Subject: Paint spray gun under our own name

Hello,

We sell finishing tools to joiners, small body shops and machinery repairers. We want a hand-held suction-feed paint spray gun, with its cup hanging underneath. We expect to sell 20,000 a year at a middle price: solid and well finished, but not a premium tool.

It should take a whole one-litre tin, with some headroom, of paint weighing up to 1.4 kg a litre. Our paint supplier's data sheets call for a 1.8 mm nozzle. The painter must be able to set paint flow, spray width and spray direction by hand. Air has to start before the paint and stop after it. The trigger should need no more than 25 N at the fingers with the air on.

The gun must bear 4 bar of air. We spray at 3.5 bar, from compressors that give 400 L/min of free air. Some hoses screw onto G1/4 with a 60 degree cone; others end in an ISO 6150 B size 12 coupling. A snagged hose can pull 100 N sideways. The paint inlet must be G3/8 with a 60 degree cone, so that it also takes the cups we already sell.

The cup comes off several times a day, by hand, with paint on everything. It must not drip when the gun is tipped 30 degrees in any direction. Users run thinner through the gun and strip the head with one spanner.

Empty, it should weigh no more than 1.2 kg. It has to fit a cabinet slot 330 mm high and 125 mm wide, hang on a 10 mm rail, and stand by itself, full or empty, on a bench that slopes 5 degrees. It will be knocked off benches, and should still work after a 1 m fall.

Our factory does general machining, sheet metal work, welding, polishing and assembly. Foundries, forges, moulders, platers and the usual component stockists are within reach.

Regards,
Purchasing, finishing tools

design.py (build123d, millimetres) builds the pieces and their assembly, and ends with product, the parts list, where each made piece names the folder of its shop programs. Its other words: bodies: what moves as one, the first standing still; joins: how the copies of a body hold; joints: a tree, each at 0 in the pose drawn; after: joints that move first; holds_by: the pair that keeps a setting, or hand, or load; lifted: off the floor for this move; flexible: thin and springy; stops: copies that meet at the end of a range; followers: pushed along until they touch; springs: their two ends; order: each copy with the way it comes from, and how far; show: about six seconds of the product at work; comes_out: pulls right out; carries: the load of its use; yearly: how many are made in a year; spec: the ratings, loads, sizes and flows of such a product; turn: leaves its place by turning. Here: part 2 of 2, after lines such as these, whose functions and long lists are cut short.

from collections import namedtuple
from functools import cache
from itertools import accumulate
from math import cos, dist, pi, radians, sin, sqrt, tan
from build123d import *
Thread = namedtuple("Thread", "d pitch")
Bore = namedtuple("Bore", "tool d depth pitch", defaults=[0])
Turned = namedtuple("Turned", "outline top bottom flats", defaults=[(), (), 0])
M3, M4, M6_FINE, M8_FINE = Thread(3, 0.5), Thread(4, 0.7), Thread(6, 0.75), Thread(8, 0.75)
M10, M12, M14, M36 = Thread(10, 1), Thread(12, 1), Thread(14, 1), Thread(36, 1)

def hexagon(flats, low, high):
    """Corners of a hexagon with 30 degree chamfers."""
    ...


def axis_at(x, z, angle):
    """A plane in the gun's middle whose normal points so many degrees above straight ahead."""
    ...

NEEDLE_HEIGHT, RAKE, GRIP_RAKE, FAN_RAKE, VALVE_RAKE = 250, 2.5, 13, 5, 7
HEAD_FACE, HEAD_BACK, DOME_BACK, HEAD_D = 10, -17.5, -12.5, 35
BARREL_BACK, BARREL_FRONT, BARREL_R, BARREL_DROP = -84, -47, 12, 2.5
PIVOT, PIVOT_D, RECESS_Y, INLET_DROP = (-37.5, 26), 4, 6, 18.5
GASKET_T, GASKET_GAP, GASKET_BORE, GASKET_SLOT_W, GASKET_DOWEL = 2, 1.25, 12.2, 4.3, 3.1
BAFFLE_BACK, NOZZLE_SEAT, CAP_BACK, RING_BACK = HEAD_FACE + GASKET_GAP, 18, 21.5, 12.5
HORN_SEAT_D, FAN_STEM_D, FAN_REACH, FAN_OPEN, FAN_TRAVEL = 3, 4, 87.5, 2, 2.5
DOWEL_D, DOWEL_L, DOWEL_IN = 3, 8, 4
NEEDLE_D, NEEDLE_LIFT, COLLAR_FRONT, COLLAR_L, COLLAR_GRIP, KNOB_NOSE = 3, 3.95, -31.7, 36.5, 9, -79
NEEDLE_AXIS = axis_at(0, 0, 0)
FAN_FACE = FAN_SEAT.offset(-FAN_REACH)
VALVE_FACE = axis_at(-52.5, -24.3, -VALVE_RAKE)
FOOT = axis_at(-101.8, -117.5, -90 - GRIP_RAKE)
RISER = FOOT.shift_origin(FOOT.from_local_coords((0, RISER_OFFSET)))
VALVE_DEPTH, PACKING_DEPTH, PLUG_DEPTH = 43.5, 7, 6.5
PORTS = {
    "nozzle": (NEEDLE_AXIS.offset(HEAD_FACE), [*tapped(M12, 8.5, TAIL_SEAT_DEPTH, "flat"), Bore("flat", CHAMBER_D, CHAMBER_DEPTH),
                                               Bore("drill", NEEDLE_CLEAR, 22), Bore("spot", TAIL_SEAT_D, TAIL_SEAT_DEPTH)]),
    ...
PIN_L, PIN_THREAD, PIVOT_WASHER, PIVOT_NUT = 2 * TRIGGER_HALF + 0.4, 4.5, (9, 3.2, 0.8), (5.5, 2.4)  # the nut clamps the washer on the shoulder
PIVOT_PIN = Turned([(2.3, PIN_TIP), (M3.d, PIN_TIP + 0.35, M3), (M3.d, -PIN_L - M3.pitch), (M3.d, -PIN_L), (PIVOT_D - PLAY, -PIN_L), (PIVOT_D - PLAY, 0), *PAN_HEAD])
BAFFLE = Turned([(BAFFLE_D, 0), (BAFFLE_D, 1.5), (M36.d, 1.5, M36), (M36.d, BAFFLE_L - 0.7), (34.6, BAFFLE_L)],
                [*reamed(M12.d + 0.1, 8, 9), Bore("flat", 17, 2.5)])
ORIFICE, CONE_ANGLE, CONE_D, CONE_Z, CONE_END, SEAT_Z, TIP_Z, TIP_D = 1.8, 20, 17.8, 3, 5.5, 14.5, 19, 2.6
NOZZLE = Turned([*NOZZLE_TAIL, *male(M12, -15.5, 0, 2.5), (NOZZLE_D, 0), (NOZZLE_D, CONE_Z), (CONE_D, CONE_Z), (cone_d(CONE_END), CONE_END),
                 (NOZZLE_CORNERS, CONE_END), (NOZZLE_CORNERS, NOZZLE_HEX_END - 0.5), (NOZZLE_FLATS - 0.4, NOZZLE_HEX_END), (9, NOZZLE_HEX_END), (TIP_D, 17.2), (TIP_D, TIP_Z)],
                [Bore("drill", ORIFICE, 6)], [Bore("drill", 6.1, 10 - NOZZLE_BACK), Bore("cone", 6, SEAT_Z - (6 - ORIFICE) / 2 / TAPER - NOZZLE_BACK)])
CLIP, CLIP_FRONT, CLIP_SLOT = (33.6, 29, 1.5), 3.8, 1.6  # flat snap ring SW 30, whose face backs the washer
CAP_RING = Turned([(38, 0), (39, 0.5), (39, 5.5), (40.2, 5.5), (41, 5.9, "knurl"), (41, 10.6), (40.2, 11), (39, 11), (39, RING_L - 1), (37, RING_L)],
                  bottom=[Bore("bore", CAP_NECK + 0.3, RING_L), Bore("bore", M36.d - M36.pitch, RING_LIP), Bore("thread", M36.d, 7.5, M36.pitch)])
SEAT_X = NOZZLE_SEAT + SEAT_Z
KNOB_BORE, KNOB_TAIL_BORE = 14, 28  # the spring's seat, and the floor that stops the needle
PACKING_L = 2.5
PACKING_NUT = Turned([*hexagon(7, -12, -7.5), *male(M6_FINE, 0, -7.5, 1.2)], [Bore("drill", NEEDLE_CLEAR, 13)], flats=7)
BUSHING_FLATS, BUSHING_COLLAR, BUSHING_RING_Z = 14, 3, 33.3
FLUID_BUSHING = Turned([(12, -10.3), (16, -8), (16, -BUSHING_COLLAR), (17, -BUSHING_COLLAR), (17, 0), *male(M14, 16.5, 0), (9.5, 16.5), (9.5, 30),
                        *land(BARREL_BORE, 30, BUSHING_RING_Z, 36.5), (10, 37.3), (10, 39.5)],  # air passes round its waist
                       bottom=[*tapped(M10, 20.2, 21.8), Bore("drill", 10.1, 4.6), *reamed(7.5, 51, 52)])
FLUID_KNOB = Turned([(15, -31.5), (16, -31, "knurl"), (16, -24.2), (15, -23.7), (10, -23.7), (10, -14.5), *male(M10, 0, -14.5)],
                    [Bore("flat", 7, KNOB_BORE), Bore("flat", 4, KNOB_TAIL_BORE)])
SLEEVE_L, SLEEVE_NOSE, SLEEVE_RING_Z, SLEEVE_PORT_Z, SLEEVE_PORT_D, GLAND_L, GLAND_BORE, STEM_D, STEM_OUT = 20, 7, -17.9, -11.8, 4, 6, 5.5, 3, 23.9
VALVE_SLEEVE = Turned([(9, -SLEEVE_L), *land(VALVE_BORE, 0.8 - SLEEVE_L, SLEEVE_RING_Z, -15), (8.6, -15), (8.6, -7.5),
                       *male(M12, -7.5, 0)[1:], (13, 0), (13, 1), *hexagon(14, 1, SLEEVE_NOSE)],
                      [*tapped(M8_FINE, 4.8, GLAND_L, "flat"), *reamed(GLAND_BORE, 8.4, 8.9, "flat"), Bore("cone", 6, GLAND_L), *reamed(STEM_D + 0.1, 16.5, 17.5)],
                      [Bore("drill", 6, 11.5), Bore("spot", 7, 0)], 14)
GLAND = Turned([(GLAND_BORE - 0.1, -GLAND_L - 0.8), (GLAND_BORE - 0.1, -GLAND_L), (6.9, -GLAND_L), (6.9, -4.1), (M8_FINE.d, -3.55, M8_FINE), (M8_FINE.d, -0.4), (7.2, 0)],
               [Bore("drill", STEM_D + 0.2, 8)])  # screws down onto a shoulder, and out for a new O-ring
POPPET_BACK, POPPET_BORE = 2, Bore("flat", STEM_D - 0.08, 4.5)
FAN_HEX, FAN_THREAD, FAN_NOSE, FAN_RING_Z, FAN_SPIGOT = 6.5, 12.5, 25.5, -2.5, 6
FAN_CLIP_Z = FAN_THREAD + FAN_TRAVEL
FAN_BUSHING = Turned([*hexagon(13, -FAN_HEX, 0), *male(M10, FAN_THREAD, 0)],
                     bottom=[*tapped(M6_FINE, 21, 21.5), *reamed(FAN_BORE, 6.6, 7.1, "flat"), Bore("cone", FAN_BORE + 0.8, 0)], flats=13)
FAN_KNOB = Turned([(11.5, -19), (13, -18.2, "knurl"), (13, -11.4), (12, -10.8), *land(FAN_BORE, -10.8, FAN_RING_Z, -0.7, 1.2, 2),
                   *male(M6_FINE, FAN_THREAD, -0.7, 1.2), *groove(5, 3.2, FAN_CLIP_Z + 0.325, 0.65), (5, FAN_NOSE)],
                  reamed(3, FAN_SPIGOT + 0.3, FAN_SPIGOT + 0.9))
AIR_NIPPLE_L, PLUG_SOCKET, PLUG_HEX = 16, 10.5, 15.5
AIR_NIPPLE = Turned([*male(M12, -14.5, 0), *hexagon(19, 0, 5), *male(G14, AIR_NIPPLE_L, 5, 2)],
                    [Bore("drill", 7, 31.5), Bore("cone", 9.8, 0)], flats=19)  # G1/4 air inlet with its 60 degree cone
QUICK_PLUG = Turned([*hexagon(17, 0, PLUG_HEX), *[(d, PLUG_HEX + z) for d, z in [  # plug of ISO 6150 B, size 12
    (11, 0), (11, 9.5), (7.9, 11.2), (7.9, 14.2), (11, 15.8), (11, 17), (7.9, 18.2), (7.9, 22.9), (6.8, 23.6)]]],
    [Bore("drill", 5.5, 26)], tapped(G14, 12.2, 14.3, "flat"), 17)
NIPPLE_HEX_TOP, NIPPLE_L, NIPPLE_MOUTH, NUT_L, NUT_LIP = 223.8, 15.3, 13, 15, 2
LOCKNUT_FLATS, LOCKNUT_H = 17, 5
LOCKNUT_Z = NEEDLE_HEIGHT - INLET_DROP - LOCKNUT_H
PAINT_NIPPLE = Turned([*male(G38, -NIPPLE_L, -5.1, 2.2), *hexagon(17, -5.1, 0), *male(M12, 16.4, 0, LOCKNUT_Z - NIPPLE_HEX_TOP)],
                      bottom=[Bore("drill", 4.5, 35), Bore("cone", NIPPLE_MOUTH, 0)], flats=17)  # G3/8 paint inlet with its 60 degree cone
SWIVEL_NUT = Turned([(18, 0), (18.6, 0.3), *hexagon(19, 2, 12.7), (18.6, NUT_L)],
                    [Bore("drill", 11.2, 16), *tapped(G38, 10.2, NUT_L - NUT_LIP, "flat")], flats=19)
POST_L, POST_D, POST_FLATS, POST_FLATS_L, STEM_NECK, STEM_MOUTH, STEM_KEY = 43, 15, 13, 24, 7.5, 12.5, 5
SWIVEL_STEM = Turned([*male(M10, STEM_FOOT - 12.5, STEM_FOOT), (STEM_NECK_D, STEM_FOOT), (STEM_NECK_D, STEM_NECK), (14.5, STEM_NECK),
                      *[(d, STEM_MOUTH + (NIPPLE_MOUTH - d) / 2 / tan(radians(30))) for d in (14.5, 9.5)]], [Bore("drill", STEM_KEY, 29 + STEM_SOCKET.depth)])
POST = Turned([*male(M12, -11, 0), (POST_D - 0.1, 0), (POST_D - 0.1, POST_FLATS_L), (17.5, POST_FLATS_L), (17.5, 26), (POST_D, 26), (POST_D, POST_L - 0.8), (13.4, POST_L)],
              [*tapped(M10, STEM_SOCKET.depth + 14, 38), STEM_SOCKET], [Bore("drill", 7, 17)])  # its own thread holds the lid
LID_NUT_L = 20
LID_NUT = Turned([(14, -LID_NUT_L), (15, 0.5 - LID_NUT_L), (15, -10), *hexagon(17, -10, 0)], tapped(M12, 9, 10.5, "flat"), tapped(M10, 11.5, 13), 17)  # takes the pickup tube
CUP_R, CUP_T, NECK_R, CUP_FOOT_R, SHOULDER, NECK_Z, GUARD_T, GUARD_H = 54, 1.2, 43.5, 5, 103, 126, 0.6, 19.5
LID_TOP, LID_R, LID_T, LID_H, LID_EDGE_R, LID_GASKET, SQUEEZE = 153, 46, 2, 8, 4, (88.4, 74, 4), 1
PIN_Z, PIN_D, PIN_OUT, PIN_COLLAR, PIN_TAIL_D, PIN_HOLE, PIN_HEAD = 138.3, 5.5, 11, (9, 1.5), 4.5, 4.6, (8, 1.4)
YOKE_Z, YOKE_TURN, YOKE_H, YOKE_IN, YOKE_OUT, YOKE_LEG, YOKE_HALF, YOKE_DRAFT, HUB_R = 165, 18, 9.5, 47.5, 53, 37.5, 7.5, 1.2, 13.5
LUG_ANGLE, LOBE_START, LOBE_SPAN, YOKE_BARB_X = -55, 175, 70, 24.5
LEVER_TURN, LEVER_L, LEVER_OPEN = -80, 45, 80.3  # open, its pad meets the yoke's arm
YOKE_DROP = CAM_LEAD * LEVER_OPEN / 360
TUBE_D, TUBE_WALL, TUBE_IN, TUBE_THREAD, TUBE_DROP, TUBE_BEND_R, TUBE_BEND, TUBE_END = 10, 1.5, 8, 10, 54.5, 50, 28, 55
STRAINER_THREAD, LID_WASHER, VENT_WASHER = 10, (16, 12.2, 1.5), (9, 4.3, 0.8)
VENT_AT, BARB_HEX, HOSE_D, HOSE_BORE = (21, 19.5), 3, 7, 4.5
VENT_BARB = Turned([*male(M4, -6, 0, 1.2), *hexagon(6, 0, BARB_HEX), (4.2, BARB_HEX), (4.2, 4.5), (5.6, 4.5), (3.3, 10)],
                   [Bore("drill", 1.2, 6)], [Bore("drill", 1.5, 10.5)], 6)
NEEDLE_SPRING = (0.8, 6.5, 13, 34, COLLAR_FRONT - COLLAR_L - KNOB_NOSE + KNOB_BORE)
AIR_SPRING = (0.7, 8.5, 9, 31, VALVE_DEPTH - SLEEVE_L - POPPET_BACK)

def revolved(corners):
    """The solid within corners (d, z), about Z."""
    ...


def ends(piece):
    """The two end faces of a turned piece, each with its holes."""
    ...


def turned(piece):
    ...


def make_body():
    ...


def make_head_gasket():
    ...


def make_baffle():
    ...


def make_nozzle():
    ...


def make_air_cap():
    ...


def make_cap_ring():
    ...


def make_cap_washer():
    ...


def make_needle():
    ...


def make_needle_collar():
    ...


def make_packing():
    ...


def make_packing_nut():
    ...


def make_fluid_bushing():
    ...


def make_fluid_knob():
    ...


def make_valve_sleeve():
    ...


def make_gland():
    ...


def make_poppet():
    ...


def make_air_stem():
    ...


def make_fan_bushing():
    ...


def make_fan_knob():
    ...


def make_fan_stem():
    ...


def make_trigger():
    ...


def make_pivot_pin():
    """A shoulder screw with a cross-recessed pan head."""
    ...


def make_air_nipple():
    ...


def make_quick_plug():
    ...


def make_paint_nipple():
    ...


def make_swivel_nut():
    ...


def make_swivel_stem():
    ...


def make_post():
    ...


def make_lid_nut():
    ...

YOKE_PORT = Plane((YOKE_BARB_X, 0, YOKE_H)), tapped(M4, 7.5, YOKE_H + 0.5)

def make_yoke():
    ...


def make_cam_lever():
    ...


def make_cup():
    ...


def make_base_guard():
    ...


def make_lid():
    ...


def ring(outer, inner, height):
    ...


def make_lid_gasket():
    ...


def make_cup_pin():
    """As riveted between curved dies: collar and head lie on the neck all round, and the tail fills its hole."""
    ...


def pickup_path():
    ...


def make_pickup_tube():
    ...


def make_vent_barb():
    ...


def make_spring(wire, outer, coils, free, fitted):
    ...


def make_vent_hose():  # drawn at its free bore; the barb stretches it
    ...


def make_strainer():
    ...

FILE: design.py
def make_o_ring(bore, cord):
    with BuildPart() as o_ring:
        Torus((bore + cord) / 2, cord / 2)
    return o_ring.part


def make_cap_clip():  # SW 30
    with BuildPart() as clip:
        add(ring(*CLIP))
        Box(CLIP[0], 4, 2 * CLIP[2], align=(Align.MIN, Align.CENTER, Align.CENTER), mode=Mode.SUBTRACT)
    return clip.part

def make_e_clip():  # DIN 6799 3.2
    with BuildPart() as clip:
        add(ring(7, 3.2, 0.6))
        Box(5, 2.7, 2, align=(Align.MIN, Align.CENTER, Align.CENTER), mode=Mode.SUBTRACT)
    return clip.part


def make_nut(thread, flats, height):  # ISO 4032, ISO 4035 or a panel nut
    return turned(Turned(hexagon(flats, 0, height), [Bore("flat", thread.d, height)], flats=flats))


def make_riser_plug():  # DIN 906 M10 x 1
    with BuildPart() as plug:
        add(revolved([(8.8, -8), (M10.d, -7.4), (M10.d, -0.6), (8.8, 0)]))
        with BuildSketch():
            RegularPolygon(2.5, 6, major_radius=False)
        extrude(amount=-4, mode=Mode.SUBTRACT)
    return plug.part


def make_dowel():  # ISO 2338
    return revolved([(2.4, 0), (DOWEL_D, 0.3), (DOWEL_D, DOWEL_L - 0.3), (2.4, DOWEL_L)])


GUN = Pos(0, 0, NEEDLE_HEIGHT) * Rot(0, -RAKE, 0)
YOKE = Rot(0, 0, YOKE_TURN)
LID_UNDER = LID_TOP - LID_T
TUBE_TOP = LID_UNDER - LID_WASHER[2] - LID_NUT_L + TUBE_IN
TUBE_TIP = Plane(pickup_path() @ 1, z_dir=pickup_path() % 1)


def on(face, z=0, turn=0):
    """A place on one of the gun's axes."""
    return GUN * face.location * Location((0, 0, z), (0, 0, turn))


if __name__ == "__main__":
    barb, cup_pin = make_vent_barb(), make_cup_pin()
    pivot_face = PORTS["pivot"][0]
    assembly = Compound(children=[
        YOKE * Pos(0, 0, GUARD_T) * make_cup(),  # Cup-1
        Pos(0, 0, 0) * make_base_guard(),  # Base guard-1
        *[YOKE * Rot(0, 0, turn) * Location((NECK_R, 0, PIN_Z), (0, 90, 0)) * cup_pin for turn in (0, 180)],  # Cup pin
        GUN * make_body(),  # Body-1
        on(RISER, -PLUG_DEPTH) * make_riser_plug(),  # Riser plug-1
        on(PORTS["dowel"][0], -DOWEL_IN) * make_dowel(),  # Dowel-1
        on(NEEDLE_AXIS, HEAD_FACE + (GASKET_GAP - GASKET_T) / 2) * make_head_gasket(),  # Head gasket-1

        on(NEEDLE_AXIS, BAFFLE_BACK) * make_baffle(),  # Baffle-1
        on(NEEDLE_AXIS, NOZZLE_SEAT) * make_nozzle(),  # Nozzle-1
        on(NEEDLE_AXIS, CAP_BACK) * make_air_cap(),  # Air cap-1
        on(NEEDLE_AXIS, CAP_BACK + CLIP_FRONT - CLIP[2]) * make_cap_clip(),  # Cap clip-1
        on(NEEDLE_AXIS, CAP_BACK + CLIP_FRONT) * make_cap_washer(),  # Cap washer-1
        on(NEEDLE_AXIS, RING_BACK) * make_cap_ring(),  # Cap ring-1
        on(NEEDLE_AXIS, SEAT_X) * make_needle(),  # Needle-1
        on(NEEDLE_AXIS, COLLAR_FRONT) * make_needle_collar(),  # Needle collar-1
        on(NEEDLE_AXIS, KNOB_NOSE - KNOB_BORE) * make_spring(*NEEDLE_SPRING),  # Needle spring-1
        on(NEEDLE_AXIS, HEAD_BACK + PACKING_DEPTH) * make_packing(),  # Packing-1
        on(NEEDLE_AXIS, HEAD_BACK + PACKING_DEPTH - PACKING_L) * make_packing_nut(),  # Packing nut-1
        on(NEEDLE_AXIS, BARREL_BACK, 10) * make_fluid_bushing(),  # Fluid bushing-1
        on(NEEDLE_AXIS, KNOB_NOSE) * make_fluid_knob(),  # Fluid knob-1
        on(NEEDLE_AXIS, BARREL_BACK + BUSHING_RING_Z) * make_o_ring(9, 1.2),  # Bushing O-ring-1
        on(VALVE_FACE, SLEEVE_RING_Z) * make_o_ring(8, 1.2),  # Sleeve O-ring-1
        on(VALVE_FACE, 0, 10) * make_valve_sleeve(),  # Valve sleeve-1
        on(VALVE_FACE, SLEEVE_NOSE) * make_gland(),  # Gland-1
        on(VALVE_FACE, SLEEVE_NOSE - GLAND_L - 1.65) * make_o_ring(STEM_D, 1.5),  # Stem O-ring-1
        on(VALVE_FACE) * make_air_stem(),  # Air stem-1
        on(VALVE_FACE, -SLEEVE_L) * make_poppet(),  # Poppet-1
        on(VALVE_FACE, -VALVE_DEPTH) * make_spring(*AIR_SPRING),  # Air spring-1
        on(FAN_FACE, 0, 15) * make_fan_bushing(),  # Fan bushing-1
        on(FAN_FACE, -FAN_OPEN) * make_fan_knob(),  # Fan knob-1
        on(FAN_FACE, -FAN_OPEN) * make_fan_stem(),  # Fan stem-1
        on(FAN_FACE, FAN_RING_Z - FAN_OPEN) * make_o_ring(4.5, 1.5),  # Fan O-ring-1
        on(FAN_FACE, FAN_CLIP_Z - FAN_OPEN) * make_e_clip(),  # Fan clip-1
        GUN * make_trigger(),  # Trigger-1
        on(pivot_face, -RECESS_Y + PIN_L / 2) * make_pivot_pin(),  # Pivot pin-1
        on(pivot_face.reverse(), RECESS_Y + PIN_L / 2) * ring(*PIVOT_WASHER),  # Pivot washer-1
        on(pivot_face.reverse(), RECESS_Y + PIN_L / 2 + PIVOT_WASHER[2]) * make_nut(M3, *PIVOT_NUT),  # Pivot nut-1
        on(FOOT, 0, 30) * make_air_nipple(),  # Air nipple-1
        on(FOOT, AIR_NIPPLE_L - PLUG_SOCKET + 0.5, 20) * make_quick_plug(),  # Quick plug-1
        Location((0, 0, LOCKNUT_Z), (0, 0, 10)) * make_nut(M12, LOCKNUT_FLATS, LOCKNUT_H),  # Locknut-1
        Location((0, 0, NIPPLE_HEX_TOP), (0, 0, 5)) * make_paint_nipple(),  # Paint nipple-1
        Location((0, 0, LID_TOP + POST_L + STEM_NECK - NUT_LIP), (0, 0, 10)) * make_swivel_nut(),  # Swivel nut-1
        Pos(0, 0, LID_TOP + POST_L) * make_swivel_stem(),  # Swivel stem-1
        YOKE * Pos(0, 0, LID_TOP) * make_post(),  # Post-1
        YOKE * Pos(0, 0, YOKE_Z) * make_yoke(),  # Yoke-1
        Location((0, 0, LID_TOP), (0, 0, LEVER_TURN)) * make_cam_lever(),  # Cam lever-1
        Pos(0, 0, LID_TOP) * make_lid(),  # Lid-1
        Pos(0, 0, LID_UNDER - LID_GASKET[2]) * make_lid_gasket(),  # Lid gasket-1
        Pos(0, 0, LID_UNDER - LID_WASHER[2]) * ring(*LID_WASHER),  # Sealing ring-1
        Pos(0, 0, LID_UNDER - LID_WASHER[2]) * make_lid_nut(),  # Lid nut-1
        Pos(0, 0, TUBE_TOP) * make_pickup_tube(),  # Pickup tube-1
        Pos(0, 0, TUBE_TOP) * TUBE_TIP.location * make_strainer(),  # Strainer-1
        Pos(*VENT_AT, LID_TOP) * barb,  # Vent barb-1
        YOKE * Pos(YOKE_BARB_X, 0, YOKE_Z + YOKE_H) * barb,  # Vent barb-2
        Pos(*VENT_AT, LID_UNDER - VENT_WASHER[2]) * ring(*VENT_WASHER),  # Vent seal-1
        Pos(*VENT_AT, LID_UNDER - VENT_WASHER[2] - 2) * make_nut(M4, 7, 2),  # Vent nut-1
        Pos(*VENT_AT, LID_TOP + BARB_HEX) * make_vent_hose(),  # Vent hose-1
    ])


def screw_thread(thread, start, end, male=True):
    return {"male": male, "d": thread.d, "pitch": thread.pitch, "from": start, "to": end}


def threads(piece):
    """The threads of a turned piece."""
    outside = [screw_thread(a[2], (0, 0, a[1]), (0, 0, b[1])) for a, b in zip(piece.outline, piece.outline[1:]) if isinstance(a[-1], Thread)]
    return outside + taps(ends(piece))


def taps(ports):
    return [screw_thread(h, face.origin, face.offset(-h.depth).origin, male=False) for face, holes in ports for h in holes if h.pitch]


def made(name, material, finish, screwed=(), **more):
    return {name: {"folder": name.lower().replace(" ", "_"), "material": material, "finish": finish, **({"threads": screwed} if screwed else {}), **more}}


def at(face, z=0):
    return on(face, z).position


def way(face, sign=1):
    return (at(face, 1) - at(face)) * sign


def put(copies, direction, travel):
    return {"put": [c if c[0] == "@" or c[-1].isdigit() else c + "-1" for c in copies.split(", ")], "from": direction, "travel": travel}


def first(copy):
    return {"put": [copy + "-1"]}


ALLOY, BRASS, STAINLESS, PLATED = "aluminium 6061-T6", "brass C360", "stainless steel 303", "nickel"
HARD_STAINLESS = "stainless steel 17-4PH"  # aged to yield at about 1,000 MPa, for the necks that a fall bends
AHEAD, BEHIND, ABOVE, BELOW = way(NEEDLE_AXIS), way(NEEDLE_AXIS, -1), (0, 0, 1), (0, 0, -1)
PULL, FORWARD_PLAY, CUP_TWIST, RING_EASED, RING_OFF, KNOB_OUT, AIR_BAR = 12.6, 3.9, 16, 120, 5.5, 16, 4
product = {
    "name": "Suction-feed paint spray gun",
    "yearly": 20000,
    "pieces": {
        **made("Body", ALLOY, "polished aluminium", taps(PORTS.values())),
        **made("Head gasket", "foam", "dark grey plastic"),  # closed-cell polyethylene of 400 kg/m3, proof against thinners; presses with 1.5 MPa
        **made("Baffle", ALLOY, "chrome", threads(BAFFLE)),
        **made("Nozzle", STAINLESS, "stainless steel", threads(NOZZLE)),
        **made("Air cap", ALLOY, "chrome"),
        **made("Cap washer", "PTFE", "white plastic"),
        **made("Cap ring", BRASS, "chrome", threads(CAP_RING)),
        **made("Needle", STAINLESS, "stainless steel"),
        **made("Needle collar", BRASS, PLATED),
        **made("Needle spring", "stainless steel 304", "stainless steel"),
        **made("Packing", "PTFE", "white plastic"),
        **made("Packing nut", BRASS, PLATED, threads(PACKING_NUT)),
        **made("Fluid bushing", BRASS, PLATED, threads(FLUID_BUSHING)),
        **made("Fluid knob", ALLOY, PLATED, threads(FLUID_KNOB)),
        **made("Valve sleeve", BRASS, PLATED, threads(VALVE_SLEEVE)),
        **made("Gland", BRASS, "brass", threads(GLAND)),
        **made("Air stem", STAINLESS, "stainless steel"),
        **made("Poppet", "acetal (POM)", "white plastic"),
        **made("Air spring", "stainless steel 304", "stainless steel"),
        **made("Fan bushing", BRASS, PLATED, threads(FAN_BUSHING)),
        **made("Fan knob", ALLOY, PLATED, threads(FAN_KNOB)),
        **made("Fan stem", BRASS, "brass"),
        **made("Trigger", "steel DC01", "chrome"),
        **made("Pivot pin", "stainless steel 304", "stainless steel", threads(PIVOT_PIN)),
        **made("Air nipple", BRASS, PLATED, threads(AIR_NIPPLE)),
        **made("Quick plug", "free-cutting steel 11SMnPb30", "chrome", threads(QUICK_PLUG)),
        **made("Paint nipple", HARD_STAINLESS, "stainless steel", threads(PAINT_NIPPLE)),
        **made("Swivel nut", BRASS, PLATED, threads(SWIVEL_NUT)),
        **made("Swivel stem", HARD_STAINLESS, "stainless steel", threads(SWIVEL_STEM)),
        **made("Post", BRASS, PLATED, threads(POST)),
        **made("Yoke", "aluminium A380", "aluminium", taps([YOKE_PORT])),
        **made("Cam lever", "aluminium A380", "aluminium"),
        **made("Lid", "aluminium 5052-H32", "polished aluminium"),
        **made("Lid nut", ALLOY, "aluminium", threads(LID_NUT)),
        **made("Lid gasket", "foam", "white plastic"),  # closed-cell polyethylene of 150 kg/m3, 0.35 MPa at 25%: it clamps with about 170 N
        **made("Pickup tube", "aluminium 3003-H14", "aluminium", [
            screw_thread(M10, (0, 0, 0), (0, 0, -TUBE_THREAD)), screw_thread(M10, TUBE_TIP.origin, TUBE_TIP.offset(-STRAINER_THREAD - 2).origin)]),
        **made("Vent barb", BRASS, "brass", threads(VENT_BARB)),
        **made("Cup", "aluminium 3003-H14", "polished aluminium"),
        **made("Base guard", "aluminium 3003-H14", "polished aluminium"),
        **made("Cup pin", "brass C260", "brass", set=True),
        "Riser plug": {"bought": "taper screw plug DIN906 M10x1, steel, hexagon socket 5", "material": "mild steel S235", "finish": "zinc steel", "grams": 3.9,
                       "threads": [screw_thread(M10, (0, 0, 0), (0, 0, -8))]},
        "Dowel": {"bought": "ISO2338 3x8", "material": "stainless steel 304"},
        "Pivot washer": {"bought": "large washer ISO7093 M3, 9 x 0.8, stainless", "material": "stainless steel 304", "finish": "stainless steel", "grams": 0.35},
        "Pivot nut": {"bought": "ISO4032 M3", "material": "stainless steel 304", "finish": "stainless steel"},
        "Locknut": {"bought": "thin panel nut M12x1, hexagon 17, 5 thick, brass", "material": "brass", "finish": PLATED, "grams": 6,
                    "threads": [screw_thread(M12, (0, 0, 0), (0, 0, LOCKNUT_H), male=False)]},
        "Vent nut": {"bought": "ISO4035 M4", "material": "stainless steel 304"},
        "Fan clip": {"bought": "DIN6799 3.2", "material": "stainless spring steel 301"},
        # The four O-rings seal only air; paint and thinners meet PTFE, polyethylene, nylon and metal
        "Sleeve O-ring": {"bought": "ORING 8x1.2", "material": "rubber NBR"},
        "Bushing O-ring": {"bought": "ORING 9x1.2", "material": "rubber NBR"},
        "Stem O-ring": {"bought": "ORING 3x1.5", "material": "rubber NBR"},
        "Fan O-ring": {"bought": "ORING 4.5x1.5", "material": "rubber NBR"},
        "Cap clip": {"bought": "flat snap ring SW 30, on a shaft 30, section 2.3 x 1.5, stainless", "material": "stainless spring steel 301", "finish": "stainless steel", "grams": 2.6},
        "Sealing ring": {"bought": "flat sealing ring DIN 7603 12 x 16 x 1.5, aluminium, for M12", "material": "aluminium 1050-H14", "finish": "aluminium", "grams": 0.34},
        "Vent seal": {"bought": "NYLON M4"},
        "Strainer": {"bought": "screw-on paint strainer M10 x 1", "material": "PA6", "finish": "white plastic", "grams": 1,
                     "threads": [screw_thread(M10, (0, 0, -STRAINER_THREAD), (0, 0, 0), male=False)]},
        "Vent hose": {"bought": "translucent polyethylene hose 4.5 x 7, 70 long", "material": "LDPE", "finish": "#e4e4e4 plastic", "grams": 1.2, "flexible": True},  # proof against thinners
    },
    "bodies": {
        "gun": [],
        "trigger": ["Trigger-1"],
        "needle": ["Needle-1", "Needle collar-1"],
        "air valve": ["Air stem-1", "Poppet-1"],
        "fluid knob": ["Fluid knob-1"],
        "fan knob": ["Fan knob-1", "Fan stem-1", "Fan O-ring-1", "Fan clip-1"],
        "cap ring": ["Cap ring-1"],
        "air cap": ["Air cap-1", "Cap clip-1", "Cap washer-1"],
        "cam": ["Cam lever-1"],
        "yoke": ["Yoke-1", "Vent barb-2"],
        "cup": ["Cup-1", "Base guard-1", "Cup pin-1", "Cup pin-2"],
    },
    "joins": [
        ["Base guard-1", "Cup-1", "glue"], ["Cup pin-1", "Cup-1", "stake"], ["Cup pin-2", "Cup-1", "stake"],  # the pins are bedded in sealant
        ["Dowel-1", "Body-1", "press"],  # only a light m6 fit; it is the baffle that shuts it in
        ["Needle-1", "Needle collar-1", "press"],
        ["Air stem-1", "Poppet-1", "press"], ["Fan stem-1", "Fan knob-1", "press"], ["Cap washer-1", "Air cap-1", "press"],
        ["Vent hose-1", "Vent barb-1", "press"], ["Lid gasket-1", "Lid-1", "press"], ["Cap clip-1", "Air cap-1", "snap"],
        *[[f"{name}-1", "Body-1", "glue"] for name in ("Riser plug", "Air nipple", "Paint nipple", "Valve sleeve", "Fluid bushing", "Fan bushing")],
        ["Quick plug-1", "Air nipple-1", "glue"], ["Swivel stem-1", "Post-1", "glue"], ["Pivot nut-1", "Pivot pin-1", "glue"],
        ["Lid nut-1", "Post-1", "glue"], ["Pickup tube-1", "Lid nut-1", "glue"],
    ],

    "joints": [
        # The fluid knob stands at full flow; backed out further, it leaves the valve sleeve to stop the trigger
        {"name": "trigger", "type": "hinge", "on": "gun", "moves": "trigger", "at": at(PORTS["pivot"][0]), "axis": (0, 1, 0), "range": [-FORWARD_PLAY, PULL], "holds_by": "hand"},
        {"name": "needle", "type": "slide", "on": "gun", "moves": "needle", "at": at(NEEDLE_AXIS), "axis": BEHIND, "range": [0, NEEDLE_LIFT]},
        {"name": "air valve", "type": "slide", "on": "gun", "moves": "air valve", "at": at(VALVE_FACE), "axis": way(VALVE_FACE, -1), "range": [0, 11.3]},
        {"name": "paint flow", "type": "screw", "on": "gun", "moves": "fluid knob", "at": at(NEEDLE_AXIS), "axis": AHEAD, "pitch": M10.pitch,
         "range": [-360 * KNOB_OUT / M10.pitch, 360 * NEEDLE_LIFT / M10.pitch], "comes_out": True, "holds_by": ["Needle spring-1", "Fluid knob-1"]},
        {"name": "fan width", "type": "screw", "on": "gun", "moves": "fan knob", "at": at(FAN_FACE), "axis": way(FAN_FACE), "pitch": M6_FINE.pitch,
         "range": [360 * (FAN_OPEN - FAN_TRAVEL) / M6_FINE.pitch, 360 * FAN_OPEN / M6_FINE.pitch], "holds_by": ["Fan O-ring-1", "Fan bushing-1"]},
        {"name": "cap ring", "type": "screw", "on": "gun", "moves": "cap ring", "at": at(NEEDLE_AXIS), "axis": AHEAD, "pitch": M36.pitch,
         "range": [0, 360 * RING_OFF / M36.pitch], "comes_out": True, "holds_by": ["Cap ring-1", "Cap washer-1"]},
        {"name": "fan direction", "type": "hinge", "on": "cap ring", "moves": "air cap", "at": at(NEEDLE_AXIS), "axis": AHEAD, "after": {"cap ring": RING_EASED},
         "holds_by": ["Air cap-1", "Nozzle-1"]},
        {"name": "cam", "type": "hinge", "on": "gun", "moves": "cam", "at": (0, 0, LID_TOP), "axis": ABOVE, "range": [0, LEVER_OPEN], "holds_by": ["Cam lever-1", "Yoke-1"]},
        {"name": "yoke", "type": "slide", "on": "gun", "moves": "yoke", "at": (0, 0, YOKE_Z), "axis": BELOW, "range": [0, YOKE_DROP]},
        {"name": "cup", "type": "turn-slide", "on": "gun", "moves": "cup", "at": (0, 0, PIN_Z), "axis": BELOW, "range": {"turn": [0, CUP_TWIST], "slide": [0, 150]},
         "after": {"cam": LEVER_OPEN, "cup.turn": CUP_TWIST}, "comes_out": True, "lifted": True, "holds_by": ["Lid gasket-1", "Cup-1"]},
    ],
    "stops": [
        {"joint": "trigger", "at": -FORWARD_PLAY, "between": ["Trigger-1", "Packing nut-1"]},
        {"joint": "trigger", "at": PULL, "between": ["Trigger-1", "Valve sleeve-1"]},
        {"joint": "needle", "at": 0, "between": ["Needle-1", "Nozzle-1"]},
        {"joint": "needle", "at": NEEDLE_LIFT, "between": ["Needle-1", "Fluid knob-1"]},
        {"joint": "air valve", "at": 0, "between": ["Poppet-1", "Valve sleeve-1"]},
        {"joint": "fan width", "at": 360 * (FAN_OPEN - FAN_TRAVEL) / M6_FINE.pitch, "between": ["Fan clip-1", "Fan bushing-1"]},
        {"joint": "fan width", "at": 360 * FAN_OPEN / M6_FINE.pitch, "between": ["Fan stem-1", "Baffle-1"]},
        {"joint": "cam", "at": LEVER_OPEN, "between": ["Cam lever-1", "Yoke-1"]},
    ],
    "followers": [
        {"joint": "air valve", "between": ["Air stem-1", "Trigger-1"], "toward": -1},
        {"joint": "needle", "between": ["Needle collar-1", "Trigger-1"], "toward": -1},
        {"joint": "yoke", "between": ["Yoke-1", "Cam lever-1"], "toward": 1},
    ],
    "springs": [
        {"copy": "Needle spring-1", "from": ["fluid knob", at(NEEDLE_AXIS, KNOB_NOSE - KNOB_BORE)], "to": ["needle", at(NEEDLE_AXIS, COLLAR_FRONT - COLLAR_L)]},
        {"copy": "Air spring-1", "from": ["gun", at(VALVE_FACE, -VALVE_DEPTH)], "to": ["air valve", at(VALVE_FACE, -SLEEVE_L - POPPET_BACK)]},
    ],
    "order": [  # threaded pieces are screwed along these straight ways
        {"group": "gun", "steps": [
            first("Body"), put("Riser plug", way(RISER), 12), put("Air nipple", way(FOOT), 18), put("Quick plug", way(FOOT), 15),
            put("Packing", BEHIND, 11), put("Packing nut", BEHIND, 8),
            put("Dowel", AHEAD, 8), put("Head gasket", AHEAD, 8), put("Baffle", AHEAD, 8), put("Nozzle", AHEAD, 24),
            put("Air spring", way(VALVE_FACE), 46),
            {"group": "air valve", "steps": [
                first("Valve sleeve"), put("Sleeve O-ring", way(VALVE_FACE, -1), 5), put("Stem O-ring", way(VALVE_FACE), 10), put("Gland", way(VALVE_FACE), 8),
                {"group": "poppet", "steps": [first("Air stem"), put("Poppet", way(VALVE_FACE, -1), 6)]}, put("@poppet", way(VALVE_FACE, -1), 45)]},
            put("@air valve", way(VALVE_FACE), 28),
            {"group": "fan valve", "steps": [
                first("Fan knob"), put("Fan O-ring", way(FAN_FACE), 30), put("Fan stem", way(FAN_FACE), 8), put("Fan bushing", way(FAN_FACE), 96),
                put("Fan clip", on(FAN_FACE).x_axis.direction * -1, 8)]},
            put("@fan valve", way(FAN_FACE, -1), 90),
            {"group": "fluid bushing", "steps": [first("Fluid bushing"), put("Bushing O-ring", AHEAD, 8)]}, put("@fluid bushing", BEHIND, 70),
            put("Trigger", way(axis_at(0, 0, -85)), 110), put("Pivot pin", (0, -1, 0), 25), put("Pivot washer", (0, 1, 0), 6), put("Pivot nut", (0, 1, 0), 6),
            {"group": "needle", "steps": [first("Needle"), put("Needle collar", BEHIND, 75)]}, put("@needle", BEHIND, 150),
            put("Needle spring", BEHIND, 45), put("Fluid knob", BEHIND, 30),
            {"group": "air cap", "steps": [first("Air cap"), put("Cap ring", BEHIND, 10), put("Cap washer", BEHIND, 16), put("Cap clip", BEHIND, 16)]},
            put("@air cap", AHEAD, 28),
            {"group": "paint inlet", "steps": [first("Paint nipple"), put("Locknut", ABOVE, 18)]}, put("@paint inlet", BELOW, 15)]},
        {"group": "lid", "steps": [
            first("Post"), put("Yoke", BELOW, 36), put("Cam lever", BELOW, 40), put("Lid", BELOW, 30), put("Sealing ring", BELOW, 12), put("Lid nut", BELOW, 10),
            put("Pickup tube", BELOW, 10), put("Strainer", TUBE_TIP.z_dir, 12),
            put("Vent barb-1, Vent barb-2", ABOVE, 10), put("Vent seal", BELOW, 10), put("Vent nut", BELOW, 10), put("Vent hose", ABOVE, 10),
            put("Lid gasket", BELOW, 25), put("Swivel nut", ABOVE, 10), put("Swivel stem", ABOVE, 38)]},
        {"group": "cup", "steps": [
            first("Cup"), put("Base guard", BELOW, 22), put("Cup pin-1", YOKE.x_axis.direction, 10), put("Cup pin-2", -YOKE.x_axis.direction, 10)]},
        {"put": ["@lid"]}, put("@gun", ABOVE, 12),
        {**put("@cup", BELOW, 150), "turn": {"at": (0, 0, 0), "axis": BELOW, "angle": CUP_TWIST}},  # with the cam open, so that the pins pass over the hooks' lips
    ],
    "show": [{"move": move, "seconds": seconds} for move, seconds in [
        ({"cam": 70}, 0.6), ({"cam": 0}, 0.6), ({"fan width": 360}, 0.6), ({"trigger": PULL}, 0.8), ({"trigger": 0}, 0.5),
        ({"cap ring": RING_EASED}, 0.4), ({"fan direction": 90}, 0.6), ({"cap ring": 0}, 0.4), ({"paint flow": 360}, 0.6), ({"trigger": 10}, 0.7), ({"trigger": 0}, 0.5)]],
    "carries": [{"on": ["Cup-1"], "newtons": 14}],  # a litre of heavy paint
    "spec": {
        "size": [165, 109, 300], "grams": 1033, "mates": [["Air nipple-1", "G1/4"], ["Paint nipple-1", "G3/8"]],
        "loads": [{"in": "Body-1", "bar": AIR_BAR}, {"joint": "trigger", "newtons": 100}, {"joint": "cam", "newtons": 100}],
        "work": [{"drive": "trigger", "by": "hand", "out": "needle", "travel": NEEDLE_LIFT}],
        "flows": [
            {"of": "air", "bar": AIR_BAR, "in": at(FOOT, 40), "out": at(NEEDLE_AXIS.shift_origin((0, 0, 5.5)), CAP_BACK + 8), "open": {"trigger": PULL}, "shut": {"trigger": 0}},
            {"of": "paint", "bar": 0.1, "in": (0, 0, LID_TOP - 40), "out": at(NEEDLE_AXIS.shift_origin((0, 0, -0.62)), NOZZLE_SEAT + TIP_Z - 0.5),  # the 0.1 bar is suction at the nozzle
             "open": {"trigger": PULL}, "shut": {"trigger": 0}},
        ],
    },
}
